We sell drum hardware and need an entry-level folding snare drum stand for beginners' kits and for drummers who carry their own gear. It stands between a seated player's knees, among the pedals.

1. It must hold 13 and 14 inch snare drums of up to 7 kg by the bottom hoop. These hoops measure 340 to 370 mm outside. The drum must not bounce out, and the hoop must not be marked.
2. The underside of the hoop must set anywhere from 520 to 600 mm above the floor, with either drum.
3. The drum must tilt at least 25 degrees towards or away from the player, with settings no more than 15 degrees apart, and the stand must stay upright.
4. With the drum level, it must carry 200 N pressing down on the middle without slipping or taking a lasting bend.
5. On the floor it must stay within a circle of 520 mm, and it must not slide or scratch.
6. It must fold, without tools, into a bag 700 mm long and 220 mm across.
7. It should weigh no more than 2 kg.
8. Visible metal is to be bright-plated to our house standard, 20 microns of nickel and chromium in all. Normal adjustment must not scratch it.
9. We expect to sell 20,000 a year. The factory cost should stay under 14 euros, packed.

We are a maker of metal music stands. Dedicated tools are acceptable at this volume, but we will not buy a special-purpose machine for this product. Assembly is by semi-skilled bench workers.

# The design

**Two ways to load it**

The brief gives one load: 200 N on the middle of a level drum. I add a harsher one. A drum dropped in crooked lands on one support first, so I size the basket for the whole 200 N on one arm. Further down, a load outside the feet tips the stand. The post therefore never sees more than 200 N at the feet's radius of 210 mm, or 42 N m.

**Gripping two sizes of hoop**

Three arms centre a hoop of any size if they move together. Three separately sliding arms would need three clamps, and the player would have to centre the drum. So I hinge the arms in a fixed hub and link each to a slider on the central shaft. A nut under the slider raises it, and the arms close. The M16 thread has a 2 mm pitch and a lead angle of about 2.5 degrees, so it holds by itself. Rubber grips, with uprights 40 mm above their seats, take the hoop.

Fully open, the uprights stand 378 mm apart, which lets a 370 mm hoop in. Closing to 340 mm raises the arms to about 22 degrees. The nut can go on until the grips meet.

Each arm is a 13 x 3 mm bar, on edge at the hub and flat under the grip, with a quarter twist between. The twist is the weak place. Halfway along it, 200 N x 61 mm gives 12.2 N m, or 8.6 N m about each axis of the bar: 8,600/84.5 + 8,600/19.5 = 543 MPa. Structural steel yields at 355 MPa, so the arms are C45, hardened and tempered to a yield of about 850 MPa. The links are cranked to pass the hub's forks when folded, which bends them too, so they get the same steel and treatment.

The shaft is solid 16 mm bar. A tube like the post's, with a 1.2 mm wall, would be cut through by the thread. The shaft's 13 mm foot sees 200 N x 185 mm = 37 N m, or 171 MPa. Even if all of that reached the pin hole it would be 280 MPa, against a yield of about 410.

**Getting the drum low enough**

A tilter with its two sockets in line is the obvious layout, but the shaft would then start above the disc, some 34 mm higher. With the same post, the lowest setting of a 13 inch drum would rise from about 494 to 528 mm, over the 520 mm limit. I put the shaft beside the post instead, with the bolt midway. The price is an offset of 54 mm, which the tripod has to balance.

Plain friction discs would be simpler. At 2 N m on the wing nut, an M8 bolt pulls about 1,250 N. With friction of 0.15 at a radius of 15 mm, that holds 2.8 N m. The level load needs 200 N x 25 mm = 5 N m, so I use radial teeth, 36 to the full circle, with flanks at about 46 degrees, which hold some 19 N m before friction. A spring parts the halves when the nut is slackened by a turn and a half.

For height, a 16 mm tube slides in a 25 mm one, both with 1.2 mm walls to save mass. A screw straight onto the tube would scar the chrome. An acetal bushing therefore guides the tube, and the wing screw presses a tongue of it against the tube. At 2 N m, the tongue and the two lands opposite give 0.2 x 1,250 x (1 + 1/cos 55°) = 686 N of grip. At 42 N m the upper tube sees 238 MPa at its ground seat, and 320 MPa if all of it reached the pin holes.

**Standing among the pedals**

The tripod has single flat legs of 14 x 4 mm, each with one brace. Doubling the legs would stiffen them, but adds about 0.28 kg. The braces pivot on a collar fixed at the tube's foot, and the legs on a collar that slides and locks. At full spread, one foot carrying 200 N bends its leg at the brace rivet: 200 N x 116 mm / 124 mm³ = 187 MPa, which structural steel takes. The sliding collar then has only about 75 N to hold. A finger on its acetal liner stops it nearly 10 mm before the braces reach dead centre, so the legs always fold again. Ribbed rubber balls form the feet.

**Twelve bars and a few castings**

The cost aim settles the shapes. Legs, braces, links and arms are all flat bar from progressive dies, with no welding. We have no twisting machine, so the arms are twisted soft in a press fixture, over 42 mm or just over three widths, and hardened afterwards.

The collars, hub, slider, tilter halves, clamp body and nuts are zinc die castings. The forked ones share one pattern: a ring with three forks, drafted by 1.5 degrees from the pivots' plane, with slots open along the pull. Pivots and most bores are machined afterwards. The tubes are sawn, ground at the press seats and plated with open ends, so that they drain. Bushing and liner are injection-moulded, and feet and grips are moulded in EPDM.

Rivets, pins, washers, the carriage bolt and the leg screw's M8 nut are bought. A wave washer in each fork takes up the play.

**Building it**

The brace collar is pressed on the lower tube to its shoulder, drilled through and pinned. The leg collar, with its nut and liner, slides on. Braces and legs are riveted, and the feet pushed on. Clamp body, bushing and pin follow, then the end plug and both wing screws. For the top, the post's tilter half is pressed and pinned on the upper tube. Nut, thrust ring, slider and hub go on the shaft, then arms, links and grips, and last the other tilter half. The bolt joins the halves, and the top drops into the base. Pressing to shoulders before drilling leaves the bench no heights to measure.

**Against the brief**

1. Hoops of 340 to 370 mm: met, with a 378 mm opening. Only the EPDM grips touch the hoop, so no metal can mark it. Grip on the hoop in hard playing is to be tested.
2. Height: met. The 14 inch drum reaches about 617 mm and the 13 inch drum comes down to about 494 mm.
3. Tilt: missed in part. It locks to 30 degrees both ways in steps of 10. But tilted outward between two legs with a 7 kg drum, its weight about 210 mm above the bolt, I estimate that the stand falls from about 17 degrees at its usual spread and 22 at full spread. A card in the box tells the player to spread the legs fully. The upper tube must also be keyed, so that the basket can only tilt outward over a leg. The model below has neither this key nor the longer legs that balance asks for, and both hold up its release. Still to be worked out for the key are a groove in a 1.2 mm wall that is already near its yield, a rib in the bushing clear of the tongue, and how the bench sets the turn before drilling. Balance over the leg with 7 kg then has to be tested at both spreads.
4. 200 N on a level drum: met by calculation, with 686 N at the height clamp and 19 N m at the teeth against 5.
5. Floor circle: met, 462 mm over the feet at full spread. The feet are its only contact, and their rubber keeps the steel from scratching. Grip on the floor is to be tested.
6. Bag: met, about 628 mm long and 182 mm across.
7. Mass: missed. It weighs 2.11 kg, of which the solid shaft is about 0.18 kg. Longer legs make it 2.14 kg, and an 8 mm bore through the shaft would save only 0.05 kg, so I ask the buyer whether 2.14 kg will do.
8. Plating: missed in part. The bought spring pins and wave washers keep their stock finish. Plating can embrittle them, so I ask the buyer whether stainless will do. The wing screw studs, flat washer and thrust ring are plated like the rest, since 5 microns of nickel on the studs, or the stock finish on the other two, would miss the 20 microns. The studs' threads are rolled at least 0.08 mm undersize to leave room for it. The acetal guides protect the post's chrome, but the zinc slider and basket nut rub on the basket shaft's thread; wear there is to be tested, and if the chrome scratches, both need acetal linings.
9. Cost: not costed. Flat bar, the shared fork pattern and bought rivets serve it. Parts, plating, assembly and packing have to be priced at 20,000 a year, against the 14 euros, before release.

The main weakness is balance. With a level 4 kg drum I estimate that about 26 N on the rim lifts a foot. The legs must be 20 mm longer, which still fits the circle, at 502 mm at most, and the bag, but adds 0.03 kg and may bring the post's pin holes to 320 x 230/210 = 350 MPa, against a yield of 355. Longer legs also raise the tripod by about 13 mm, so the height clamp and the upper tube's travel have to be laid out anew, clear of the brace collar's pin. The push on the rim must then be tested, and so must the keyed post, with 200 N over one foot, for any lasting bend. A hard push on one arm can also ride the tilter's teeth over if the wing nut is only hand-tight: 200 N on the outer arm, 210 mm from the bolt, makes 42 N m against their 19. Steeper flanks or a larger disc must be worked out first. The nut's handles pass close to the tilter and can meet it beyond 30 degrees of inward tilt. The height screw runs in tapped zinc, and at 4 N m its tip may dent the acetal. It must get a steel nut, as the leg screw has, and both screws a steel disc under the tip; neither change is in the model yet. The basket packs in line with the post, not beside it, which sets the folded length.

design.py (build123d, millimetres) builds the pieces and their assembly, and ends with product, the parts list, where each made piece names the folder of its shop programs. Its other words: bodies: what moves as one, the first standing still; joins: how the copies of a body hold; joints: a tree, each at 0 in the pose drawn; flexible: thin and springy; stops: copies that meet at the end of a range; loops: pins that close a linkage; springs: their two ends; order: each copy with the way it comes from, and how far; show: about six seconds of the product at work; carries: the load of its use; yearly: how many are made in a year; spec: the ratings, loads, sizes and flows of such a product; turn: leaves its place by turning; tolerances: datums, sizes and fits that matter, by piece. Part 1 of 2:

FILE: design.py
"""Snare drum stand: single-braced tripod, telescopic post, toothed tilter and three-arm basket."""

from math import atan2, cos, degrees, pi, radians, sin, sqrt, tan

from build123d import *


THIRDS = (0, 120, 240)
DRAFT = 1.5  # on the die castings
FLARE, DRILL_POINT = tan(radians(DRAFT)), 1 / tan(radians(59))
TIGHT, SEAT_BAND = 0.02, (0, 0.012)  # interference of the press fits, and the steel seats' limits on that: about H7/p6
PIN_D, SPRING_PIN_L, GROOVED_PIN_L = 3, 24, 8
RIVET_D, RIVET_HOLE = 5, 5.1
SPACER_T = 1  # nylon washer where two bars cross
WAVE_T, WAVE_GAP = 0.5, 0.7  # a DIN 137 washer in each fork presses the bar against the other cheek
RUBBER_GRIP = 0.8  # the slots in feet and grips are so much smaller than their bars
BEND = 1.5  # inside radius of the stepped bars, in thicknesses

# Tripod
TRIPOD_TURN = 67  # of the first leg, about the post
LEG_W, LEG_T, LEG_FORK = 14, 4, 13
LEG_L, LEG_KNEE, BRACE_L = 198, 70, 64  # from the pivots
LEG_SLOPE = 39
FOLD_UP = 55.4  # the leg collar's travel until the legs meet the lower forks
LEG_PIVOT_R = 31
LEG_SIDE = -4
BRACE_SIDE = LEG_SIDE + LEG_T + SPACER_T
LEG_PATH = [(0, 0), (19, 0), (31, LEG_SIDE), (LEG_L + 4, LEG_SIDE)]
BRACE_PATH = [(0, 0), (15, 0), (31, 4.5), (49, BRACE_SIDE), (BRACE_L, BRACE_SIDE)]
FOOT_R, NECK_L, NECK_D = 20.5, 33, 26
BRACE_COLLAR_D = 31
LEG_COLLAR_D, LEG_COLLAR_BORE, LEG_COLLAR_TOP = 35, 28, 14
LEG_SCREW_UP, LEG_BOSS_R, LEG_BOSS_W, LEG_BOSS_SLOPE = 1, 29.5, 20, 20
LEG_SCREW_TURN, BRACE_PIN_TURN = 180, -60  # between two legs
CAPTIVE_R, CAPTIVE_H, CAPTIVE_AF = 18.3, 6.8, 13  # ISO 4032 M8 nut in the boss
PAD_W, PAD_R, LINER_LIP = 12, 15.5, 1.2  # the liner's pressure pad and end beads
STOP_W, STOP_L = 8, 31  # the liner's finger lands on the brace collar before the braces reach dead centre
LINER_LOW, LINER_HIGH = -LEG_W / 2 - LINER_LIP - 0.1, LEG_COLLAR_TOP + LINER_LIP + 0.1

# Post
LOWER_D, UPPER_D = 25, 16
UPPER_L, TUBE_WALL = 245, 1.2
LOWER_SEAT, UPPER_SEAT, TUBE_LEAD = 24.8, 15.8, 0.4  # the tubes' ends are ground for the fittings
LIP_D, LIP_T = 23, 1.5  # the shoulders in brace collar and clamp, which the lower tube is pressed against
PLUG_DEPTH, PLUG_T, PLUG_GRIP = 5, 2, 0.8  # in the lower tube's foot
CLAMP_Z, CLAMP_D, CLAMP_FOOT_D, CLAMP_H = 287, 34, 30.5, 32
CLAMP_SCREW_DOWN, CLAMP_PIN_DOWN, CLAMP_BOSS_R, CLAMP_BOSS_D = 11, 17, 24, 14
FLANGE_D, FLANGE_T = 28, 2.5
BUSH_D, BUSH_L, BUSH_LEAD, TONGUE_W, TONGUE_L = 22.4, 42, 2, 8, 26
SLIDE_PLAY = 0.2
LAND_W, LAND_VEE, LAND_PLAY = 0.45, 125, 0.3  # in the bushing and the liner: width in tube diameters, angle, and play on the diameter
PAD_L = 20  # of the land that lies on the tube
SCREW_D, SCREW_PITCH, SCREW_HOLE = 8, 1.25, 9  # M8
STUD_D, STUD_L, STUD_THREAD, STUD_HEX, STUD_HEAD = 7.2, 40, 18, 8, 4  # the cast-in end
WING_AT, WING_HUB_D, WING_HUB_L = 19, 12, 25
WING_SPAN, WING_H, WING_T, WING_TURN = 39, 16, 4.5, 18

# Tilter
BOLT_Z = 444
OFFSET_X, OFFSET_Y = 25, 10  # from each socket's axis to the bolt, and to the teeth
DISC_D, DISC_T, POCKET_D, POCKET_FLOOR = 35, 13.5, 27, 4
CROWN_D, CROWN_H, CROWN_R = 21, 1.5, 50  # the discs' domed backs, flat under the bolt's head
LOBE_W, SHORT_LOBE, LONG_LOBE = 5, (37, 19.5), (51, 22)  # angle and reach
TEETH, TOOTH_SLOPE, TOOTH_ROOT = 36, 0.045, 1.25  # half the height for each mm of radius, and the root's depth in such halves
SOCKET_D, SOCKET_DOWN, SOCKET_DEPTH = 24, 33, 34
POST_PIN_Z, POST_STUD_Z, POST_STUD_TURN = -24, -18, -45
SHAFT_PIN_Z, SHAFT_STUD_Z = 10, -8
STUD_DEPTH = GROOVED_PIN_L + 1  # of the hole for the basket tilter's grooved pin
BOLT_D, BOLT_PITCH, BOLT_L, BOLT_THREAD = 8, 1.25, 40, 22  # DIN 603 M8 x 40
NECK_HOLE = 8.8  # for its square neck of 8.58 at most
WASHER_T = 1.6  # ISO 7089
WING_NUT_D, WING_NUT_L, WING_NUT_TURN = 13, 25, 20  # behind the tilter
SPRING_D, SPRING_WIRE, SPRING_L = 15, 1.6, 2 * (DISC_T - POCKET_FLOOR)

# Basket
HUB_Z, HUB_D, ARM_PIVOT_R = 549, 23, 21
ARM_W, ARM_T, ARM_FORK = 13, 3, 9
ARM_RISE, ARM_KNEE, LINK_L = 3.5, 51, 83
ARM_FOLDED = 81  # the arms' rise when the grips meet
TWIST_AT, TWIST_L = 82, 42
TIP_AT, TIP_H, TIP_BEND = 176, 30, 4.5  # the upturned tip inside the grip
LINK_SIDE = ARM_T + SPACER_T
LINK_PATH = [(0, 0), (11.5, 0), (19.5, 8), (40, 8), (52, LINK_SIDE), (LINK_L, LINK_SIDE)]
GRIP_AT, GRIP_L, GRIP_W, GRIP_H, GRIP_SEAT, GRIP_UNDER, GRIP_UPRIGHT = 127, 56, 22, 45, 5, 4.5, 42
GRIP_LIP_L, GRIP_LIP_W = 40, 1.5
SHAFT_D, SHAFT_PITCH, THREAD_L = 16, 2, 50  # M16
SHAFT_FOOT_D, SHAFT_TOP_D, SHAFT_CONE = 13, 15, 1
NUT_D, NUT_H, HANDLE_R, HANDLE_D, HANDLE_UP, HANDLE_TURN = 26, 16, 40, 8, 9, -38
SHIM_T = 1  # thrust ring under the slider

# Heights and lengths that follow from the linkages
LEG_Z = FOOT_R + LEG_L * sin(radians(LEG_SLOPE))
KNEE_OUT = LEG_KNEE * cos(radians(LEG_SLOPE))
BRACE_RISE = sqrt(BRACE_L**2 - KNEE_OUT**2)
BRACE_Z = LEG_Z - LEG_KNEE * sin(radians(LEG_SLOPE)) - BRACE_RISE
SPREAD_DOWN = BRACE_Z + LEG_W / 2 + STOP_L - LEG_Z
LOWER_Z = BRACE_Z - LEG_W / 2 + LIP_T
CLAMP_ABOVE = FLANGE_T + LIP_T
LOWER_L = round(CLAMP_Z - CLAMP_ABOVE - LOWER_Z)
CLAMP_TOP = LOWER_Z + LOWER_L + CLAMP_ABOVE
LINK_OUT = ARM_KNEE * cos(radians(ARM_RISE))
LINK_RISE = sqrt(LINK_L**2 - LINK_OUT**2)
SLIDER_Z = HUB_Z + ARM_KNEE * sin(radians(ARM_RISE)) - LINK_RISE
NUT_Z = SLIDER_Z - ARM_W / 2 - SHIM_T - NUT_H
SHAFT_HUB = HUB_Z - BOLT_Z

# The lower tube's holes as (turn, z, diameter): two for fixing pins, and a wide one for the height screw
LOWER_PINS = [(BRACE_PIN_TURN - LEG_SCREW_TURN, BRACE_Z - LOWER_Z, PIN_D), (180, LOWER_L + CLAMP_ABOVE - CLAMP_PIN_DOWN, PIN_D)]
LOWER_WINDOW = (0, LOWER_L + CLAMP_ABOVE - CLAMP_SCREW_DOWN, SCREW_D + 2)

# The tubes' outsides as (radius, z)
LOWER_SEAT_R, UPPER_SEAT_R, CLAMP_FOOT = (LOWER_SEAT + TIGHT) / 2, (UPPER_SEAT + TIGHT) / 2, LOWER_L + CLAMP_ABOVE - CLAMP_H
LOWER_OUTLINE = [(LOWER_SEAT_R - TUBE_LEAD, 0), (LOWER_SEAT_R, 1), (LOWER_SEAT_R, LEG_W - 1), (LOWER_D / 2, LEG_W - 0.5),
                 (LOWER_D / 2, CLAMP_FOOT - 1), (LOWER_SEAT_R, CLAMP_FOOT - 0.5), (LOWER_SEAT_R, LOWER_L - 1), (LOWER_SEAT_R - TUBE_LEAD, LOWER_L)]
UPPER_OUTLINE = [(UPPER_SEAT_R - TUBE_LEAD, -UPPER_L), (UPPER_D / 2, 1.5 - UPPER_L),
                 (UPPER_D / 2, -SOCKET_DEPTH - 0.5), (UPPER_SEAT_R, -SOCKET_DEPTH), (UPPER_SEAT_R, -1), (UPPER_SEAT_R - TUBE_LEAD, 0)]

# The basket shaft as (radius, z) from the bolt's level: a spigot, a cone up to the M16 thread, the plain length and the hub's seat
SHAFT_FOOT_R, SHAFT_TOP_R = (SHAFT_FOOT_D + TIGHT) / 2, (SHAFT_TOP_D + TIGHT) / 2
SHAFT_START, SHAFT_SEAT, SHAFT_END = 1 - DISC_D / 2, SHAFT_HUB - ARM_W / 2, SHAFT_HUB + ARM_W / 2 + 0.5
SHAFT_NECK = DISC_D / 2 - SHAFT_CONE
SHAFT_OUTLINE = [(SHAFT_FOOT_R - 0.5, SHAFT_START), (SHAFT_FOOT_R, SHAFT_START + 1), (SHAFT_FOOT_R, SHAFT_NECK),
                 (SHAFT_D / 2, SHAFT_NECK + SHAFT_D / 2 - SHAFT_FOOT_R), (SHAFT_D / 2, SHAFT_SEAT),
                 (SHAFT_TOP_R, SHAFT_SEAT), (SHAFT_TOP_R, SHAFT_END - 0.8), (SHAFT_TOP_R - 0.8, SHAFT_END)]

BOLT_PLANE = Plane((-OFFSET_X, 0, 0), x_dir=(1, 0, 0), z_dir=(0, 1, 0))
UP, OUT = (Align.CENTER, Align.CENTER, Align.MIN), (Align.MIN, Align.CENTER)


def radial(turn, z, r=0):
    """A place at height z and radius r, whose own z points away from the axis."""
    return Rot(Z=turn) * Pos(r, 0, z) * Rot(Y=90)


def turned(points, r=0):
    """A body of revolution about z from (radius, z) corners; those off the axis are rounded by r."""
    with BuildPart() as body:
        with BuildSketch(Plane.XZ) as section:
            Polygon(*points, align=None)
            if r:
                fillet([v for v in section.vertices() if v.X > 0.01], r)
        revolve(axis=Axis.Z)
    return body.part


def tube_seat(d, depth):
    """A reamed seat that enters at z = 0; the tube's chamfered end stops on the drill's cone at that depth."""
    full = depth - TUBE_LEAD * DRILL_POINT
    return turned([(0, 1), (d / 2, 1), (d / 2, -full), (0, -full - d / 2 * DRILL_POINT)])


def spider(ring_d, pivot_r, bar_w, bar_t, fork_w):
    """A cast ring with three forks, drafted both ways from the plane of their pivots."""
    with BuildPart() as ring:
        with BuildSketch() as plan:
            Circle(ring_d / 2)
            with PolarLocations(0, 3):
                Rectangle(pivot_r + bar_w, fork_w, align=OUT)
            fillet([v for v in plan.vertices() if Vector(v).length < pivot_r], 2)
            with PolarLocations(ring_d / 2 + 0.6, 3):
                RectangleRounded(3 * bar_w, bar_t + WAVE_GAP, 1, align=OUT, mode=Mode.SUBTRACT)
        extrude(amount=bar_w / 2, taper=DRAFT)
        mirror(about=Plane.XY)
        for turn in THIRDS:
            with BuildSketch(Plane.XZ.rotated((0, 0, turn))), Locations((pivot_r, 0)):
                Rectangle(2 * bar_w, 2 * bar_w, align=OUT)
                Circle(bar_w / 2, mode=Mode.SUBTRACT)
            extrude(amount=fork_w, both=True, mode=Mode.SUBTRACT)
        fillet([e for f in ring.faces().filter_by(Plane.XY) for e in f.edges().filter_by(GeomType.CIRCLE)], 0.6)
    return ring.part


def pivots(pivot_r):
    """The places of a spider's three rivets, their z across the forks."""
    return [Rot(Z=turn) * Pos(pivot_r, 0, 0) * Rot(X=-90) for turn in THIRDS]


def stepped_bar(path, width, thick, holes):
    """Flat bar on edge along x, with side steps, round ends and rivet holes."""
    (start, _), (end, side) = path[0], path[-1]
    with BuildPart() as bar:
        with BuildLine() as middle:
            FilletPolyline((start - width, 0), *path[1:-1], (end + width, side), radius=(BEND + 0.5) * thick)
        with BuildSketch(Plane.YZ.offset(start - width)):
            Rectangle(thick, width)
        sweep(path=middle.line)
        with BuildSketch(Plane.XZ):
            SlotCenterPoint(((start + end) / 2, 0), (end, 0), width)
            with Locations(*[(x, 0) for x in holes]):
                Circle(RIVET_HOLE / 2, mode=Mode.SUBTRACT)
        extrude(amount=width, both=True, mode=Mode.INTERSECT)
    return bar.part


def make_leg():
    return stepped_bar(LEG_PATH, LEG_W, LEG_T, (0, LEG_KNEE))


def make_brace():
    return stepped_bar(BRACE_PATH, LEG_W, LEG_T, (0, BRACE_L))


def make_link():
    return stepped_bar(LINK_PATH, ARM_W, ARM_T, (0, LINK_L))


def foot_slot():
    # The room for the leg's end, a little smaller than the leg
    with BuildPart() as slot:
        with BuildSketch(Plane.XZ), Locations((LEG_PATH[-1][0] - LEG_L - NECK_L, 0)):
            SlotCenterToCenter(2 * NECK_L, LEG_W - RUBBER_GRIP)
        extrude(amount=(LEG_T - RUBBER_GRIP) / 2, both=True)
    return slot.part


def make_foot():
    """A ribbed ball with two smooth cheeks and a neck; the leg comes in along x."""
    with BuildPart() as foot:
        with BuildSketch():
            Circle(FOOT_R)
            with Locations(*[(x, sqrt(FOOT_R**2 - x**2)) for x in range(-3, 16, 3)]):
                Circle(0.7, mode=Mode.SUBTRACT)
            split(bisect_by=Plane.XZ, keep=Keep.BOTTOM)
        revolve(axis=Axis.X)
        with BuildSketch():
            Polygon((-FOOT_R, -13.5), (FOOT_R + 1, -22), (FOOT_R + 1, 22), (-FOOT_R, 13.5), align=None)
        extrude(amount=FOOT_R + 1, both=True, mode=Mode.INTERSECT)
        add(Rot(Y=90) * turned([(0, -NECK_L), (NECK_D / 2 - 0.5, -NECK_L), (NECK_D / 2 + 2, -9), (0, -9)], 1.5))
        add(foot_slot(), mode=Mode.SUBTRACT)
    return foot.part


def make_brace_collar(machined=True):
    with BuildPart() as collar:
        add(spider(BRACE_COLLAR_D, LEG_PIVOT_R, LEG_W, LEG_T, LEG_FORK))
        Hole(LIP_D / 2)
        if machined:
            add(Pos(Z=LEG_W / 2) * tube_seat(LOWER_SEAT, LEG_W - LIP_T), mode=Mode.SUBTRACT)
            with Locations(*pivots(LEG_PIVOT_R)):
                Hole(RIVET_HOLE / 2)
            with Locations(radial(BRACE_PIN_TURN, 0)):  # fixing pin
                Cylinder(PIN_D / 2, BRACE_COLLAR_D, align=UP, mode=Mode.SUBTRACT)
    return collar.part


def nut_pocket():
    # The leg collar's pocket for its captive nut, shut underneath by the liner's tab
    with BuildPart() as pocket:
        with BuildSketch(Plane.XY.offset(-LEG_W / 2)), Locations((0.1 - CAPTIVE_R - CAPTIVE_H / 2, 0)):
            RectangleRounded(CAPTIVE_H + 1.2, CAPTIVE_AF + 1.2, 0.8)
        extrude(amount=LEG_W / 2 + LEG_SCREW_UP + 0.6 * CAPTIVE_AF, taper=DRAFT)
        chamfer(pocket.faces().sort_by(Axis.Z)[-1].edges(), 0.3)
    return pocket.part


def make_leg_collar(machined=True):
    with BuildPart() as collar:
        add(spider(LEG_COLLAR_D - 1, LEG_PIVOT_R, LEG_W, LEG_T, LEG_FORK))
        with BuildPart(mode=Mode.ADD) as sleeve:
            with BuildSketch() as plan:
                Circle(LEG_COLLAR_D / 2)
                RectangleRounded(LEG_BOSS_R, LEG_BOSS_W, 2, rotation=LEG_SCREW_TURN, align=OUT)
                fillet([v for v in plan.vertices() if Vector(v).length < LEG_COLLAR_D / 2 + 0.1], 2)
            extrude(amount=LEG_COLLAR_TOP, taper=DRAFT)
            add(extrude(plan.sketch, amount=LEG_W / 2, taper=DRAFT, mode=Mode.PRIVATE).mirror(Plane.XY))
            split(bisect_by=Plane(Pos(-LEG_COLLAR_D / 2 - 1, 0, LEG_COLLAR_TOP) * Rot(Y=-LEG_BOSS_SLOPE)), keep=Keep.BOTTOM)
            fillet([e for e in sleeve.edges() if e.bounding_box().min.Z > LEG_W / 2], 1.2)
        with BuildSketch():  # the liner's seat, with a keyway for its pad
            Circle(LEG_COLLAR_BORE / 2)
            RectangleRounded(PAD_R + 0.5, PAD_W + 0.6, 0.8, rotation=LEG_SCREW_TURN, align=OUT)
        extrude(amount=LEG_W, both=True, taper=-DRAFT, mode=Mode.SUBTRACT)
        add(nut_pocket(), mode=Mode.SUBTRACT)
        if machined:
            with Locations(*pivots(LEG_PIVOT_R)):
                Hole(RIVET_HOLE / 2)
            with Locations(radial(LEG_SCREW_TURN, LEG_SCREW_UP)):
                Cylinder(SCREW_HOLE / 2, LEG_COLLAR_D, align=UP, mode=Mode.SUBTRACT)
    return collar.part


def guide_bore(tube_d, low, high):
    # A tapered bore with three straight lands, which have running play. The springy pad under the screw lies on the tube, and presses it into the vee of the other two
    land = (tube_d + LAND_PLAY) / 2
    with BuildPart() as bore:
        add(turned([(0, low), (land + 0.1 + (high - low) * tan(radians(0.55)), low), (land + 0.1, high), (0, high)]))
        with BuildSketch(Plane.XY.offset(low)):
            for turn in (0, LAND_VEE, -LAND_VEE):
                Rectangle(tube_d, LAND_W * tube_d, rotation=turn, align=OUT)
            Circle(land, mode=Mode.SUBTRACT)
        extrude(amount=high - low, mode=Mode.SUBTRACT)
        with BuildSketch(Plane.XY.offset(high)):
            Rectangle(tube_d, LAND_W * tube_d, align=OUT)
            Circle(tube_d / 2, mode=Mode.SUBTRACT)
        extrude(amount=-PAD_L, mode=Mode.SUBTRACT)
    return bore.part


def make_liner():
    """A slit sleeve that snaps into the leg collar from below; the slit lets its bead pass, and the wing screw presses the pad beside it."""
    bore, seat, bead = LOWER_D / 2, LEG_COLLAR_BORE / 2 - 0.05, LEG_COLLAR_BORE / 2 + 0.8
    low, high = LINER_LOW + LINER_LIP, LINER_HIGH - LINER_LIP
    with BuildPart() as liner:
        add(turned([(0, LINER_LOW), (bead, LINER_LOW), (bead, low), (seat - low * FLARE, low), (seat, 0),
                    (seat + high * FLARE, high), (bead, high), (bead, high + 0.4), (seat, LINER_HIGH), (0, LINER_HIGH)]))
        with BuildSketch(Plane.YZ.offset(bore - 1)):  # the pad, and the stop finger under it
            with Locations((0, (low + high) / 2)):
                RectangleRounded(PAD_W, high - low - 0.6, 1)
            with Locations((0, -STOP_L / 2)):
                RectangleRounded(STOP_W, STOP_L, 1)
        extrude(amount=PAD_R - bore + 1, taper=DRAFT)
        with BuildSketch(Plane.YZ.offset(bore + 1)), Locations((0, low - 0.9)):  # a tab that shuts the nut in
            RectangleRounded(STOP_W - 1, 1.8, 0.5)
        extrude(amount=CAPTIVE_R + CAPTIVE_H - bore, taper=1)
        add(guide_bore(LOWER_D, -STOP_L, LINER_HIGH), mode=Mode.SUBTRACT)
        with BuildSketch(Plane.YZ), Locations((PAD_W / 2 + 0.8, 0)):
            Rectangle(4.5, 4 * high, align=OUT)
        extrude(amount=LOWER_D, taper=-1, mode=Mode.SUBTRACT)
    return liner.part


def make_lower_tube():
    with BuildPart() as tube:
        add(turned([(0, 0), *LOWER_OUTLINE, (0, LOWER_L)]))
        Hole(LOWER_D / 2 - TUBE_WALL)
        for turn, z, d in (*LOWER_PINS, LOWER_WINDOW):
            with Locations(radial(turn, z)):
                Cylinder(d / 2, LOWER_D, align=UP, mode=Mode.SUBTRACT)
    return tube.part


def make_plug():
    """A soft cup with a ring barb."""
    r = LOWER_D / 2 - TUBE_WALL
    with BuildPart() as plug:
        with BuildSketch(Plane.XZ) as section:
            Polygon((0, -PLUG_T), (LOWER_D / 2 - 0.3, -PLUG_T), (LOWER_D / 2, 0), (LIP_D / 2, 0), (LIP_D / 2, 2.5), (r + PLUG_GRIP / 2, 2.8), (r - 0.4, PLUG_DEPTH),
                    (r - PLUG_T + 0.2, PLUG_DEPTH), (r - PLUG_T, 0), (0, 0), align=None)
            fillet(section.vertices().filter_by_position(Axis.X, 1, r - PLUG_T + 0.1), 0.8)
        revolve(axis=Axis.Z)
    return plug.part


def make_clamp(machined=True):
    """The height clamp's body, its top at z = 0 and its screw along x."""
    r = CLAMP_D / 2
    with BuildPart() as clamp:
        with BuildSketch(Plane.XZ) as section:
            Polygon((0, 0), (r - CLAMP_SCREW_DOWN * FLARE, 0), (r, -CLAMP_SCREW_DOWN), (r - 0.25, -20), (CLAMP_FOOT_D / 2, -CLAMP_H), (0, -CLAMP_H), align=None)
            fillet([v for v in section.vertices() if v.X > 0 and v.Y in (0, -CLAMP_H)], 1)
        revolve(axis=Axis.Z)
        add(radial(0, -CLAMP_SCREW_DOWN) * turned([(0, 0), (CLAMP_BOSS_D / 2 + 1, 0), (CLAMP_BOSS_D / 2, CLAMP_BOSS_R), (0, CLAMP_BOSS_R)], 1))
        fillet(clamp.edges(Select.NEW), 1)
        add(turned([(0, -FLANGE_T), (FLANGE_D / 2 + 0.35, -FLANGE_T), (FLANGE_D / 2 + 0.55, 1), (0, 1)], 0.4), mode=Mode.SUBTRACT)
        Hole(LIP_D / 2)
        if machined:
            add(Pos(Z=-CLAMP_H) * Rot(X=180) * tube_seat(LOWER_SEAT, CLAMP_H - CLAMP_ABOVE), mode=Mode.SUBTRACT)
            with Locations(radial(0, -CLAMP_SCREW_DOWN)):
                Cylinder(SCREW_D / 2, CLAMP_D, align=UP, mode=Mode.SUBTRACT)
            with Locations(radial(180, -CLAMP_PIN_DOWN)):  # fixing pin
                Cylinder(PIN_D / 2, CLAMP_D, align=UP, mode=Mode.SUBTRACT)
    return clamp.part


def bushing_mouth():
    """The cone that leads the upper tube in."""
    return turned([(0, 0), (UPPER_D / 2 + BUSH_LEAD, 0), (UPPER_D / 2, -BUSH_LEAD), (0, -BUSH_LEAD)])

def make_bushing():
    """Guides the upper tube; two slits free a tongue that the wing screw presses against it."""
    with BuildPart() as bushing:
        add(turned([(0, 0), (FLANGE_D / 2, 0), (FLANGE_D / 2, -FLANGE_T), (BUSH_D / 2, -FLANGE_T), (BUSH_D / 2, 1 - BUSH_L), (BUSH_D / 2 - 0.6, -BUSH_L), (0, -BUSH_L)]))
        add([guide_bore(UPPER_D, -BUSH_L, 0), bushing_mouth()], mode=Mode.SUBTRACT)
        with BuildSketch(Plane.YZ), GridLocations(TONGUE_W + 1.5, 0, 2, 1):
            SlotOverall(2 * TONGUE_L, 1.2, rotation=90)
        extrude(amount=FLANGE_D, taper=-1, mode=Mode.SUBTRACT)
        with Locations(radial(180, -CLAMP_PIN_DOWN)):  # takes the tip of the clamp's fixing pin
            Cylinder(PIN_D / 2 + 0.4, FLANGE_D, align=UP, mode=Mode.SUBTRACT)
    return bushing.part

def make_stud():
    """The wing screw's steel core, tip at z = 0; its hexagon keys it in the zinc."""
    with BuildPart() as stud:
        Cylinder(SCREW_D / 2, STUD_THREAD, align=UP)
        chamfer(stud.edges().sort_by(Axis.Z)[0], 0.6)
        with BuildSketch(Plane.XY.offset(STUD_THREAD)):
            Circle(STUD_D / 2)
        extrude(amount=STUD_L - STUD_HEAD - STUD_THREAD)
        with BuildSketch(Plane.XY.offset(STUD_L - STUD_HEAD)):
            RegularPolygon(STUD_HEX / 2, 6, major_radius=False)
        extrude(amount=STUD_HEAD)
    return stud.part


def winged_hub(d, length, crown=0):
    """A round hub along z with two half-moon wings along x."""
    with BuildPart() as wings:
        with BuildSketch(Plane.XZ) as outline:
            with BuildLine():
                arc = ThreePointArc((-WING_SPAN / 2 - 1, length - WING_H), (0, length - 0.6), (WING_SPAN / 2 + 1, length - WING_H))
                Line(arc @ 1, arc @ 0)
            make_face()
            fillet(outline.vertices(), 2)
        extrude(amount=WING_T / 2, taper=3)
        mirror(about=Plane.XZ)
        fillet([e for f in wings.faces().filter_by(Plane.XZ) for e in f.edges()], 1)
        add(turned([(0, 0), (d / 2, 0), (d / 2, length - crown), (0, length)], 1))
    return wings.part


def make_wing_head():
    with BuildPart() as head:
        add(Pos(Z=WING_AT) * winged_hub(WING_HUB_D, WING_HUB_L, 0.3))
        add(make_stud(), mode=Mode.SUBTRACT)
    return head.part


def make_wing_nut(machined=True):
    with BuildPart() as nut:
        add(winged_hub(WING_NUT_D, WING_NUT_L))
        if machined:
            Hole(BOLT_D / 2)
    return nut.part


def make_upper_tube():
    """Its top end at z = 0."""
    with BuildPart() as tube:
        add(turned([(0, -UPPER_L), *UPPER_OUTLINE, (0, 0)]))
        Hole(UPPER_D / 2 - TUBE_WALL)
        with Locations(Pos(Z=SOCKET_DOWN - SOCKET_DEPTH)):
            with Locations(radial(90, POST_PIN_Z)):
                Hole(PIN_D / 2)
            with Locations(radial(POST_STUD_TURN, POST_STUD_Z)):
                Cylinder(PIN_D / 2, UPPER_D, align=UP, mode=Mode.SUBTRACT)
    return tube.part


def toothed_ring(phase):
    """Pointed radial teeth about z; each gap is a wedge that runs out at the centre, so the flanks of both halves bear all over, and its root is relieved."""
    with BuildPart() as ring:
        with BuildSketch(Plane.XY.offset(-3)):
            Circle(DISC_D / 2 - 0.6)
        extrude(amount=4, taper=DRAFT)
        with BuildPart(mode=Mode.PRIVATE) as gap:
            for r in (POCKET_D / 2 - 1, DISC_D / 2):
                w, h = r * tan(pi / TEETH), r * TOOTH_SLOPE
                with BuildSketch(Plane.YZ.offset(r)):
                    Polygon((0, -TOOTH_ROOT * h), (0.25 * w, -0.5 * h), (2 * w, 3 * h), (-2 * w, 3 * h), (-0.25 * w, -0.5 * h), align=None)
            loft(ruled=True)
        with PolarLocations(0, TEETH, phase * 360 / TEETH):
            add(gap.part, mode=Mode.SUBTRACT)
    return ring.part


def tilter_half(side_view, phase, lower_lobe):
    """A socket along z, blended into a toothed disc that faces +y; side_view is the outline of both."""
    back = OFFSET_Y - DISC_T + CROWN_H
    with BuildPart() as half:
        with BuildSketch() as plan:
            Circle(SOCKET_D / 2)
            with Locations((0, back)):
                Rectangle(OFFSET_X + DISC_D, OFFSET_Y - 1 - back, align=(Align.MAX, Align.MIN))
            fillet([v for v in plan.vertices() if -OFFSET_X < v.X < 0], 5)
        extrude(amount=2 * SOCKET_DOWN, both=True)
        flank = extrude(side_view, amount=SOCKET_D / 2 + 1, taper=DRAFT, mode=Mode.PRIVATE)
        add(flank + flank.mirror(Plane.XZ), mode=Mode.INTERSECT)
        fillet([e for f in half.faces().filter_by(Plane.XZ) for e in f.edges() if e.center().X < -OFFSET_X], 1.5)
        with BuildSketch(Plane.XY), Locations((-OFFSET_X, back)):
            with BuildLine(mode=Mode.PRIVATE) as crown:
                dome = RadiusArc((CROWN_D / 2, -CROWN_H), (DISC_D / 2 - 2, 0), -CROWN_R)
                Polyline(dome @ 1, (0, 0), (0, -CROWN_H), dome @ 0)
            add(Face(crown.wire()))
        revolve(axis=Axis((-OFFSET_X, 0, 0), (0, 1, 0)))
        add(Location(BOLT_PLANE.offset(OFFSET_Y)) * toothed_ring(phase))
        with BuildPart(mode=Mode.SUBTRACT) as pocket:  # for the spring; two lobes core out the corners beside the socket
            with BuildSketch(Plane.XZ.offset(-OFFSET_Y - 1)) as mouth, Locations((-OFFSET_X, 0)):
                Circle(POCKET_D / 2)
                for way, (angle, reach) in ((1, SHORT_LOBE), (-1, lower_lobe)):
                    SlotOverall(reach, LOBE_W, way * angle, align=OUT)
                fillet([v for v in mouth.vertices() if abs((Vector(v) + (OFFSET_X, 0)).length - POCKET_D / 2) < 0.01], 1.5)
            extrude(amount=DISC_T + 1 - POCKET_FLOOR, taper=2)
            fillet(pocket.faces().sort_by(Axis.Y)[0].edges(), 1)
    return half.part


def socket_core():
    # The post tilter's socket as cast, which runs on past the tube's end to just under the cap
    with BuildPart() as core:
        with BuildSketch(Plane.XY.offset(-SOCKET_DOWN)):
            Circle(UPPER_SEAT / 2 - 0.3)
        extrude(amount=SOCKET_DOWN + DISC_D / 2, taper=1)
        split(bisect_by=Plane((0, 0, 8.5), z_dir=(0.35, 0, 1)), keep=Keep.BOTTOM)
        fillet(core.faces().sort_by(Axis.Z)[-1].edges(), 1.5)
    return core.part


def make_post_tilter(machined=True):
    r, s = DISC_D / 2, SOCKET_D / 2
    with BuildSketch(Plane.XZ) as side_view:
        with BuildLine():
            disc = CenterArc((-OFFSET_X, 0), r, 80, 190)
            top = PolarLine(disc @ 0, 18, -10)
            cap = TangentArc(top @ 1, (s + 2, 5), tangent=top % 1)
            throat = FilletPolyline(disc @ 1, (-s, -r), (-s, -SOCKET_DOWN), (s + 2, -SOCKET_DOWN), radius=[11, 2.5])
            Line(throat @ 1, cap @ 1)
        make_face()
    with BuildPart() as half:
        add(tilter_half(side_view.sketch, 0, LONG_LOBE))
        with BuildSketch(BOLT_PLANE):  # for the bolt's square neck
            RectangleRounded(NECK_HOLE, NECK_HOLE, 0.4)
        extrude(amount=POCKET_FLOOR, both=True, taper=-2, mode=Mode.SUBTRACT)
        add(socket_core(), mode=Mode.SUBTRACT)
        if machined:
            add(Pos(Z=-SOCKET_DOWN) * Rot(X=180) * tube_seat(UPPER_SEAT, SOCKET_DEPTH), mode=Mode.SUBTRACT)
            with Locations(radial(90, POST_PIN_Z)):
                Hole(PIN_D / 2)
            with Locations(radial(POST_STUD_TURN, POST_STUD_Z)):
                Cylinder(PIN_D / 2, SOCKET_D, align=UP, mode=Mode.SUBTRACT)
    return half.part


def make_basket_tilter(machined=True):
    with BuildSketch(Plane.XZ) as side_view, Locations((-OFFSET_X, 0)):
        Circle(DISC_D / 2)
        Rectangle(OFFSET_X + SOCKET_D, DISC_D, align=OUT)
    with BuildPart() as half:
        add(tilter_half(side_view.sketch, 0.5, SHORT_LOBE))
        with BuildSketch(BOLT_PLANE):
            Circle(BOLT_D / 2 + 0.2)
        extrude(amount=POCKET_FLOOR, both=True, taper=-2, mode=Mode.SUBTRACT)
        if machined:
            with Locations(Pos(Z=DISC_D / 2)):
                CounterSinkHole(SHAFT_FOOT_D / 2, SHAFT_FOOT_D / 2 + SHAFT_CONE, counter_sink_angle=90)
            with Locations(radial(90, SHAFT_PIN_Z)):
                Hole(PIN_D / 2)
            with Locations(radial(0, SHAFT_STUD_Z)):
                Cylinder(PIN_D / 2, SOCKET_D, align=UP, mode=Mode.SUBTRACT)
    return half.part


def make_spring():
    # The room that the coil takes up as fitted
    with BuildPart() as spring:
        Cylinder(SPRING_D / 2, SPRING_L, align=UP)
        Hole(SPRING_D / 2 - SPRING_WIRE)
    return spring.part


def make_shaft():
    with BuildPart() as shaft:
        add(turned([(0, SHAFT_START), *SHAFT_OUTLINE, (0, SHAFT_END)]))
        with Locations(radial(90, SHAFT_PIN_Z), radial(0, SHAFT_HUB)):
            Hole(PIN_D / 2)
        with Locations(radial(0, SHAFT_STUD_Z, SOCKET_D / 2)):
            add(turned([(0, 0), (PIN_D / 2, 0), (PIN_D / 2, -STUD_DEPTH), (0, -STUD_DEPTH - PIN_D / 2 * DRILL_POINT)]), mode=Mode.SUBTRACT)
    return shaft.part


def make_basket_nut(machined=True):
    r = NUT_D / 2
    with BuildPart() as nut:
        with BuildSketch(Plane.XZ) as section:
            Polygon((0, 0), (r - 0.8, 0), (r, HANDLE_UP), (r - (NUT_H - HANDLE_UP) * FLARE, NUT_H), (0, NUT_H), align=None)
            fillet([v for v in section.vertices() if v.X > 0 and v.Y in (0, NUT_H)], 1.2)
        revolve(axis=Axis.Z)
        with Locations(radial(0, HANDLE_UP), radial(180, HANDLE_UP)):
            add(turned([(0, r - 4), (HANDLE_D / 2 - 0.9, r - 4), (HANDLE_D / 2, HANDLE_R), (0, HANDLE_R)], 2.5))
        if machined:
            Hole(SHAFT_D / 2)
    return nut.part


def make_slider(machined=True):
    with BuildPart() as slider:
        add(spider(HUB_D, ARM_PIVOT_R, ARM_W, ARM_T, ARM_FORK))
        if machined:
            Hole((SHAFT_D + SLIDE_PLAY) / 2)
            with Locations(*pivots(ARM_PIVOT_R)):
                Hole(RIVET_HOLE / 2)
    return slider.part


def make_hub(machined=True):
    with BuildPart() as hub:
        add(spider(HUB_D, ARM_PIVOT_R, ARM_W, ARM_T, ARM_FORK))
        if machined:
            Hole(SHAFT_TOP_D / 2)
            with Locations(*pivots(ARM_PIVOT_R)):
                Hole(RIVET_HOLE / 2)
            with Locations(radial(0, 0)):  # fixing pin
                Hole(PIN_D / 2)
    return hub.part


def arm_tip(start, width=ARM_W, height=TIP_H):
    """The arm's flat end from x = start, turned up."""
    with BuildPart() as tip:
        with BuildLine(Plane.XZ) as middle:
            FilletPolyline((start, 0), (TIP_AT, 0), (TIP_AT, height), radius=TIP_BEND + ARM_T / 2)
        with BuildSketch(Plane.YZ.offset(start)):
            Rectangle(width, ARM_T)
        sweep(path=middle.line)
    return tip.part


def make_arm():
    """On edge at the pivot, then a quarter twist, and flat under the grip."""
    with BuildPart() as arm:
        with BuildSketch(Plane.XZ):
            Circle(ARM_W / 2)
            Rectangle(TWIST_AT, ARM_W, align=OUT)
            with Locations((0, 0), (ARM_KNEE, 0)):
                Circle(RIVET_HOLE / 2, mode=Mode.SUBTRACT)
        extrude(amount=ARM_T / 2, both=True)
        add(Solid.extrude_linear_with_rotation(arm.faces().sort_by(Axis.X)[-1], (TWIST_AT, 0, 0), (TWIST_L, 0, 0), -90))
        add(arm_tip(TWIST_AT + TWIST_L))
        fillet(arm.faces().sort_by(Axis.Z)[-1].edges().filter_by(Axis.X), ARM_W / 2 - 0.05)
    return arm.part


def make_grip():
    """A ridged seat and an upright with an arched top; the arm's middle plane is z = 0."""
    side = GRIP_W / 2
    with BuildPart() as grip:
        with BuildSketch(Plane.XZ):
            Polygon((0, -GRIP_UNDER), (GRIP_L, -GRIP_UNDER), (GRIP_L - 1.5, GRIP_H + 1), (GRIP_UPRIGHT + 0.5, GRIP_H + 1), (GRIP_UPRIGHT, GRIP_SEAT), (0.5, GRIP_SEAT), align=None)
        extrude(amount=side + 1, both=True)
        with BuildSketch(Plane.YZ.offset(-1)):
            with BuildLine():
                arch = ThreePointArc((-side + 0.5, GRIP_H - 3.5), (0, GRIP_H), (side - 0.5, GRIP_H - 3.5))
                Polyline(arch @ 1, (side, -GRIP_UNDER), (-side, -GRIP_UNDER), arch @ 0)
            make_face()
        extrude(amount=GRIP_L + 2, mode=Mode.INTERSECT)
        fillet(grip.edges(), 0.8)
        with BuildSketch(Plane.YZ.offset(1.3)), Locations((0, GRIP_SEAT)):
            Trapezoid(12, 3.5, 45, align=(Align.CENTER, Align.MIN))
        extrude(amount=GRIP_UPRIGHT)
        # A tight pocket for the tip, and a channel whose lips close under the arm
        w, end = (ARM_W - RUBBER_GRIP) / 2, TIP_AT - GRIP_AT + ARM_T / 2
        add(Pos(X=-GRIP_AT) * arm_tip(GRIP_AT - 1, 2 * w), mode=Mode.SUBTRACT)
        with BuildSketch(Plane.YZ):
            lip = ARM_W / 2 - GRIP_LIP_W
            Polygon((-lip, 0), (-lip, -ARM_T), (-w, -GRIP_UNDER), (w, -GRIP_UNDER), (lip, -ARM_T), (lip, 0), align=None)
        extrude(amount=GRIP_LIP_L, mode=Mode.SUBTRACT)
        with BuildSketch(Plane.XZ):
            Polygon((GRIP_LIP_L, -GRIP_UNDER), (end, -GRIP_UNDER), (end, TIP_BEND + ARM_T), (end - 1, TIP_BEND + ARM_T), (end - 4, 1), (GRIP_LIP_L, 0), align=None)
        extrude(amount=w, both=True, mode=Mode.SUBTRACT)
    return grip.part


def make_rivet(grip):
    """A semi-tubular rivet, set snug: the rolled end bears on z = 0, the head on the grip."""
    with BuildPart() as rivet:
        with BuildSketch(Plane.XZ):
            with BuildLine():
                dome = TangentArc((0, grip + 1.5), (4.5, grip + 0.4), tangent=(1, 0))
                shank = Polyline(dome @ 1, (4.5, grip), (RIVET_D / 2, grip), (RIVET_D / 2, 0), (3.75, 0))
                roll = ThreePointArc(shank @ 1, (2.75, -1), (1.75, 0))
                Polyline(roll @ 1, (1.75, 0.8), (0, 1.6), dome @ 0)
            make_face()
        revolve(axis=Axis.Z)
    return rivet.part


def make_spring_pin():
    with BuildPart() as pin:
        Cylinder(PIN_D / 2, SPRING_PIN_L)
        chamfer(pin.edges().filter_by(GeomType.CIRCLE), 0.25)
        Hole(PIN_D / 2 - 0.6)
        with Locations((PIN_D / 2, 0, 0)):
            Box(PIN_D, 0.36, SPRING_PIN_L, mode=Mode.SUBTRACT)
    return pin.part


def domed_head(d, height):
    with BuildPart() as head:
        with BuildSketch(Plane.XZ):
            with BuildLine():
                dome = TangentArc((0, height), (d / 2, 0), tangent=(1, 0))
                Polyline(dome @ 1, (0, 0), dome @ 0)
            make_face()
        revolve(axis=Axis.Z)
    return head.part


def make_grooved_pin():
    with BuildPart() as pin:
        add(domed_head(5.2, 1.8))
        add(turned([(0, 0), (PIN_D / 2, 0), (PIN_D / 2, 0.9 - GROOVED_PIN_L), (1.15, -GROOVED_PIN_L), (0, -GROOVED_PIN_L)]))
    return pin.part


def make_bolt():
    with BuildPart() as bolt:
        add(domed_head(20, 4.5))
        add(turned([(0, 0), (3.6, 0), (3.6, BOLT_THREAD - BOLT_L), (BOLT_D / 2, BOLT_THREAD - BOLT_L), (BOLT_D / 2, 0.75 - BOLT_L), (3.25, -BOLT_L), (0, -BOLT_L)]))
        Box(BOLT_D, BOLT_D, 5, align=(Align.CENTER, Align.CENTER, Align.MAX))
    return bolt.part


def make_captive_nut():
    with BuildPart() as nut:
        with BuildSketch():
            RegularPolygon(CAPTIVE_AF / 2, 6, major_radius=False)
            Circle(SCREW_D / 2, mode=Mode.SUBTRACT)
        extrude(amount=CAPTIVE_H)
    return nut.part


def make_washer(bore, outside, thick):
    with BuildPart() as washer:
        Cylinder(outside / 2, thick, align=UP)
        Hole(bore / 2)
    return washer.part


# Places
ACROSS = Rot(X=-90)  # turns z into y
AT_TRIPOD = Rot(Z=TRIPOD_TURN)
AT_SCREWS = Rot(Z=TRIPOD_TURN + LEG_SCREW_TURN)
AT_CLAMP = AT_SCREWS * Pos(Z=CLAMP_TOP)
AT_LEGS = [AT_TRIPOD * Rot(Z=turn) * Pos(LEG_PIVOT_R, WAVE_GAP / 2, LEG_Z) * Rot(Y=LEG_SLOPE) for turn in THIRDS]
AT_BRACES = [AT_TRIPOD * Rot(Z=turn) * Pos(LEG_PIVOT_R, WAVE_GAP / 2, BRACE_Z) * Rot(Y=-degrees(atan2(BRACE_RISE, KNEE_OUT))) for turn in THIRDS]
AT_WINGS = [AT_SCREWS * radial(0, LEG_Z + LEG_SCREW_UP, PAD_R), AT_CLAMP * radial(0, -CLAMP_SCREW_DOWN, BUSH_D / 2)]
AT_BOLT = Pos(-OFFSET_X, OFFSET_Y, BOLT_Z) * ACROSS
AT_BASKET = Pos(-2 * OFFSET_X, 2 * OFFSET_Y) * Rot(Z=180)
AT_ARMS = [AT_BASKET * Rot(Z=turn) * Pos(ARM_PIVOT_R, WAVE_GAP / 2, HUB_Z) * Rot(Y=-ARM_RISE) for turn in THIRDS]
AT_LINKS = [AT_BASKET * Rot(Z=turn) * Pos(ARM_PIVOT_R, WAVE_GAP / 2, SLIDER_Z) * Rot(Y=-degrees(atan2(LINK_RISE, LINK_OUT))) for turn in THIRDS]
AT_SPRING_PINS = {"Post tilter-1": radial(-90, BOLT_Z + POST_PIN_Z), "Basket tilter-1": AT_BASKET * radial(90, BOLT_Z + SHAFT_PIN_Z), "Hub-1": AT_BASKET * radial(180, HUB_Z, (HUB_D - SPRING_PIN_L) / 2)}
AT_GROOVED_PINS = {"Brace collar-1": AT_TRIPOD * radial(BRACE_PIN_TURN, BRACE_Z, BRACE_COLLAR_D / 2), "Height clamp-1": AT_CLAMP * radial(180, -CLAMP_PIN_DOWN, CLAMP_D / 2 - 0.1),
                   "Post tilter-1": radial(POST_STUD_TURN, BOLT_Z + POST_STUD_Z, SOCKET_D / 2), "Basket tilter-1": AT_BASKET * radial(0, BOLT_Z + SHAFT_STUD_Z, SOCKET_D / 2)}

if __name__ == "__main__":
    leg, brace, foot, arm, link, grip = make_leg(), make_brace(), make_foot(), make_arm(), make_link(), make_grip()
    stud, wing_head, spring_pin, grooved_pin = make_stud(), make_wing_head(), make_spring_pin(), make_grooved_pin()
    long_rivet, rivet, short_rivet = make_rivet(LEG_FORK), make_rivet(ARM_FORK), make_rivet(2 * ARM_T + SPACER_T)
    spacer, wave_washer = make_washer(5.3, 10, SPACER_T), make_washer(5.3, 10, WAVE_T)

    assembly = Compound(children=[
        AT_SCREWS * Pos(Z=LOWER_Z) * make_lower_tube(),  # Lower tube-1
        Pos(Z=LOWER_Z - LIP_T) * make_plug(),  # Plug-1
        AT_TRIPOD * Pos(Z=BRACE_Z) * make_brace_collar(),  # Brace collar-1
        AT_TRIPOD * Pos(Z=LEG_Z) * make_leg_collar(),  # Leg collar-1
        AT_SCREWS * Pos(Z=LEG_Z) * make_liner(),  # Liner-1
        AT_SCREWS * radial(0, LEG_Z + LEG_SCREW_UP, CAPTIVE_R) * make_captive_nut(),  # Captive nut-1
        *[at * leg for at in AT_LEGS],  # Leg
        *[at * brace for at in AT_BRACES],  # Brace
        *[at * Pos(LEG_L, LEG_SIDE) * foot for at in AT_LEGS],  # Foot
        *[at * Pos(Y=-(LEG_FORK + WAVE_GAP) / 2) * ACROSS * long_rivet for at in AT_LEGS + AT_BRACES],  # Long rivet
        AT_CLAMP * make_clamp(),  # Height clamp-1
        AT_CLAMP * make_bushing(),  # Bushing-1
        *[at * Rot(Z=90 + WING_TURN) * stud for at in AT_WINGS],  # Screw stud
        *[at * Rot(Z=90 + WING_TURN) * wing_head for at in AT_WINGS],  # Wing head
        Pos(Z=BOLT_Z - SOCKET_DOWN + SOCKET_DEPTH) * make_upper_tube(),  # Upper tube-1
        Pos(Z=BOLT_Z) * make_post_tilter(),  # Post tilter-1
        AT_BASKET * Pos(Z=BOLT_Z) * make_basket_tilter(),  # Basket tilter-1
        AT_BOLT * Pos(Z=-DISC_T) * Rot(X=180) * make_bolt(),  # Tilter bolt-1
        AT_BOLT * Pos(Z=-SPRING_L / 2) * make_spring(),  # Tilter spring-1
        AT_BOLT * Pos(Z=DISC_T) * make_washer(8.4, 16, WASHER_T),  # Washer-1
        AT_BOLT * Pos(Z=DISC_T + WASHER_T) * Rot(Z=WING_NUT_TURN) * make_wing_nut(),  # Wing nut-1
        AT_BASKET * Pos(Z=BOLT_Z) * make_shaft(),  # Basket shaft-1
        AT_BASKET * Pos(Z=NUT_Z) * Rot(Z=HANDLE_TURN) * make_basket_nut(),  # Basket nut-1
        AT_BASKET * Pos(Z=NUT_Z + NUT_H) * make_washer(17, 24, SHIM_T),  # Thrust ring-1
        AT_BASKET * Pos(Z=SLIDER_Z) * make_slider(),  # Slider-1
        AT_BASKET * Pos(Z=HUB_Z) * make_hub(),  # Hub-1
        *[at * arm for at in AT_ARMS],  # Arm
        *[at * link for at in AT_LINKS],  # Link
        *[at * Pos(X=GRIP_AT) * grip for at in AT_ARMS],  # Grip
        *[at * Pos(Y=-(ARM_FORK + WAVE_GAP) / 2) * ACROSS * rivet for at in AT_ARMS + AT_LINKS],  # Rivet
        *[at * Pos(LEG_KNEE, LEG_SIDE - LEG_T / 2) * ACROSS * rivet for at in AT_LEGS],  # Rivet
        *[at * Pos(ARM_KNEE, -ARM_T / 2) * ACROSS * short_rivet for at in AT_ARMS],  # Short rivet
        *[at * Pos(LEG_KNEE, LEG_SIDE + LEG_T / 2) * ACROSS * spacer for at in AT_LEGS],  # Spacer
        *[at * Pos(ARM_KNEE, ARM_T / 2) * ACROSS * spacer for at in AT_ARMS],  # Spacer
        *[at * Pos(Y=-LEG_T / 2 - WAVE_T) * ACROSS * wave_washer for at in AT_LEGS + AT_BRACES],  # Wave washer
        *[at * Pos(Y=-ARM_T / 2 - WAVE_T) * ACROSS * wave_washer for at in AT_ARMS + AT_LINKS],  # Wave washer
        *[at * spring_pin for at in AT_SPRING_PINS.values()],  # Spring pin
        *[at * grooved_pin for at in AT_GROOVED_PINS.values()],  # Grooved pin
    ])


def made(name, material, finish="chrome", **more):
    return {name: {"folder": name.lower().replace(" ", "_"), "material": material, "finish": finish, **more}}


def thread(male, d, pitch, start, end):
    return [{"male": male, "d": d, "pitch": pitch, "from": start, "to": end}]


def rivet_entry(length):
    return {"bought": f"semi-tubular rivet 5 x {length}, oval head, steel", "material": "mild steel", "finish": "chrome", "set": True}


def seats(*places):
    """Close limits for the press seats at these (radius, z)."""
    return {"features": [{"at": (0, r, z), "size": SEAT_BAND} for r, z in places]}


def three(name, first=1):
    return [f"{name}-{first + k}" for k in range(3)]


def slider_z(rise):
    return HUB_Z + ARM_KNEE * sin(radians(rise)) - sqrt(LINK_L**2 - (ARM_KNEE * cos(radians(rise)))**2)


def axis_of(place):
    """The point and the z axis of a place."""
    return {"at": tuple(place.position), "axis": tuple(place.z_axis.direction)}


def joint(name, kind, on, place, **more):
    return {"name": name, "type": kind, "on": on, "moves": name, **axis_of(place), **more}


def put(copy, way, travel=30):
    """A step of assembly; way is a direction, or a place whose z points to where the copy comes from."""
    return {"put": [copy], "from": tuple(way.z_axis.direction) if isinstance(way, Location) else way, "travel": travel}


def riveted(bar, at, washer, rivet):
    """A bar goes endwise into its fork, a wave washer beside it, and a rivet through them."""
    return [put(bar, at * Rot(Y=90), 20), put(f"Wave washer-{washer}", ABOVE, 20), put(rivet, at * ACROSS)]


ABOVE, BELOW = (0, 0, 1), (0, 0, -1)
STEEL, ARM_STEEL, ZINC, ACETAL = "structural steel S355", "steel C45", "zinc", "acetal (POM)"
EACH = (1, 2, 3)
POST_DOWN = CLAMP_TOP - BOLT_Z + SOCKET_DOWN
POST_OUT = POST_DOWN + UPPER_L - SOCKET_DEPTH  # the tube leaves the bushing; in use 50 mm of it stay inside
TILT_OUT, TILT_IN = -92.3, 42.6
TILT_SLACK = 540  # the wing nut's turn that parts the teeth
TILT_APART = TILT_SLACK / 360 * BOLT_PITCH
NUT_DOWN = (BOLT_Z + DISC_D / 2 - NUT_Z) / SHAFT_PITCH * 360
NUT_UP = (slider_z(ARM_FOLDED) - SLIDER_Z) / SHAFT_PITCH * 360
product = {
    "name": "Snare drum stand",
    "yearly": 20000,
    "pieces": {
        **made("Lower tube", STEEL), **made("Upper tube", STEEL),
        **made("Leg", STEEL), **made("Brace", STEEL), **made("Arm", ARM_STEEL), **made("Link", ARM_STEEL),
        **made("Brace collar", ZINC), **made("Leg collar", ZINC), **made("Hub", ZINC), **made("Slider", ZINC),
        **made("Post tilter", ZINC), **made("Basket tilter", ZINC), **made("Wing head", ZINC),
        **made("Height clamp", ZINC, threads=thread(False, SCREW_D, SCREW_PITCH, (LOWER_SEAT / 2, 0, -CLAMP_SCREW_DOWN), (CLAMP_BOSS_R, 0, -CLAMP_SCREW_DOWN))),
        **made("Wing nut", ZINC, threads=thread(False, BOLT_D, BOLT_PITCH, (0, 0, 0), (0, 0, WING_NUT_L))),
        **made("Basket nut", ZINC, threads=thread(False, SHAFT_D, SHAFT_PITCH, (0, 0, 0), (0, 0, NUT_H))),
        **made("Basket shaft", "free-cutting steel 11SMnPb30", threads=thread(True, SHAFT_D, SHAFT_PITCH, (0, 0, DISC_D / 2), (0, 0, DISC_D / 2 + THREAD_L))),
        **made("Screw stud", "cold-heading steel C10C", threads=thread(True, SCREW_D, SCREW_PITCH, (0, 0, 0), (0, 0, STUD_THREAD))),
        **made("Bushing", ACETAL, "black plastic"), **made("Liner", ACETAL, "black plastic"),
        **made("Foot", "rubber EPDM", "black rubber"), **made("Grip", "rubber EPDM", "black rubber"), **made("Plug", "TPE", "black rubber"),
        **made("Tilter spring", "stainless steel 304", "stainless steel"),
        "Tilter bolt": {"bought": "carriage bolt M8 x 40, DIN 603, class 4.6", "material": "mild steel", "finish": "chrome",
                        "threads": thread(True, BOLT_D, BOLT_PITCH, (0, 0, -BOLT_L), (0, 0, BOLT_THREAD - BOLT_L))},
        "Captive nut": {"bought": "ISO4032 M8"},
        "Washer": {"bought": "ISO7089 M8", "material": "mild steel", "finish": "chrome"},
        "Spacer": {"bought": "NYLON M5", "finish": "black plastic"},
        "Wave washer": {"bought": "DIN137 M5"},
        "Thrust ring": {"bought": "shim ring 17 x 24 x 1, steel, DIN 988", "material": "mild steel", "finish": "chrome"},
        "Long rivet": rivet_entry(16), "Rivet": rivet_entry(12), "Short rivet": rivet_entry(10),
        "Spring pin": {"bought": "slotted spring pin ISO 8752 3 x 24, heavy duty, 6.32 kN", "material": "spring steel", "finish": "blackened steel", "flexible": True},
        "Grooved pin": {"bought": "grooved pin 3 x 8, round head, steel, ISO 8746", "material": "mild steel", "finish": "chrome"},
    },
    # Washers, thrust ring, spacers, rivets and spring are free to turn, and each is listed with a piece that it lies against
    "bodies": {
        "base": ["Lower tube-1"],
        "spread": ["Leg collar-1", "Liner-1", "Captive nut-1", *three("Long rivet"), *three("Wave washer")],
        "leg screw": ["Screw stud-1", "Wing head-1"],
        "height screw": ["Screw stud-2", "Wing head-2"],
        **{f"leg {k}": [f"Leg-{k}", f"Foot-{k}", f"Rivet-{k + 6}", f"Spacer-{k}"] for k in EACH},
        **{f"brace {k}": [f"Brace-{k}"] for k in EACH},
        "height": ["Upper tube-1", "Post tilter-1", "Tilter bolt-1", "Tilter spring-1", "Spring pin-1", "Grooved pin-3"],
        "tilt nut": ["Wing nut-1"],
        "tilt": ["Basket tilter-1", "Washer-1", "Basket shaft-1", "Hub-1", "Spring pin-2", "Spring pin-3", "Grooved pin-4", *three("Rivet"), *three("Wave washer", 7)],
        "basket nut": ["Basket nut-1", "Thrust ring-1"],
        "slider": ["Slider-1", *three("Rivet", 4), *three("Wave washer", 10)],
        **{f"arm {k}": [f"Arm-{k}", f"Grip-{k}", f"Short rivet-{k}", f"Spacer-{k + 3}"] for k in EACH},
        **{f"link {k}": [f"Link-{k}"] for k in EACH},
    },
    "joins": [
        ["Brace collar-1", "Lower tube-1", "press"], ["Height clamp-1", "Lower tube-1", "press"], ["Post tilter-1", "Upper tube-1", "press"],
        ["Basket tilter-1", "Basket shaft-1", "press"], ["Hub-1", "Basket shaft-1", "press"], ["Plug-1", "Lower tube-1", "press"],
        ["Liner-1", "Leg collar-1", "snap"], ["Spring pin-1", "Upper tube-1", "press"], ["Spring pin-2", "Basket shaft-1", "press"], ["Spring pin-3", "Basket shaft-1", "press"],
        *[[f"Spring pin-{k}", piece, "press"] for k, piece in enumerate(AT_SPRING_PINS, 1)],
        *[[f"Grooved pin-{k}", piece, "press"] for k, piece in enumerate(AT_GROOVED_PINS, 1)],
        *[[f"Wing head-{k}", f"Screw stud-{k}", "overmould"] for k in (1, 2)],
        *[join for k in EACH for join in (
            [f"Foot-{k}", f"Leg-{k}", "press"], [f"Grip-{k}", f"Arm-{k}", "snap"],
            [f"Long rivet-{k}", "Leg collar-1", "stake"], [f"Long rivet-{k + 3}", "Brace collar-1", "stake"], [f"Rivet-{k + 6}", f"Leg-{k}", "stake"],
            [f"Rivet-{k}", "Hub-1", "stake"], [f"Rivet-{k + 3}", "Slider-1", "stake"], [f"Short rivet-{k}", f"Arm-{k}", "stake"])],
    ],
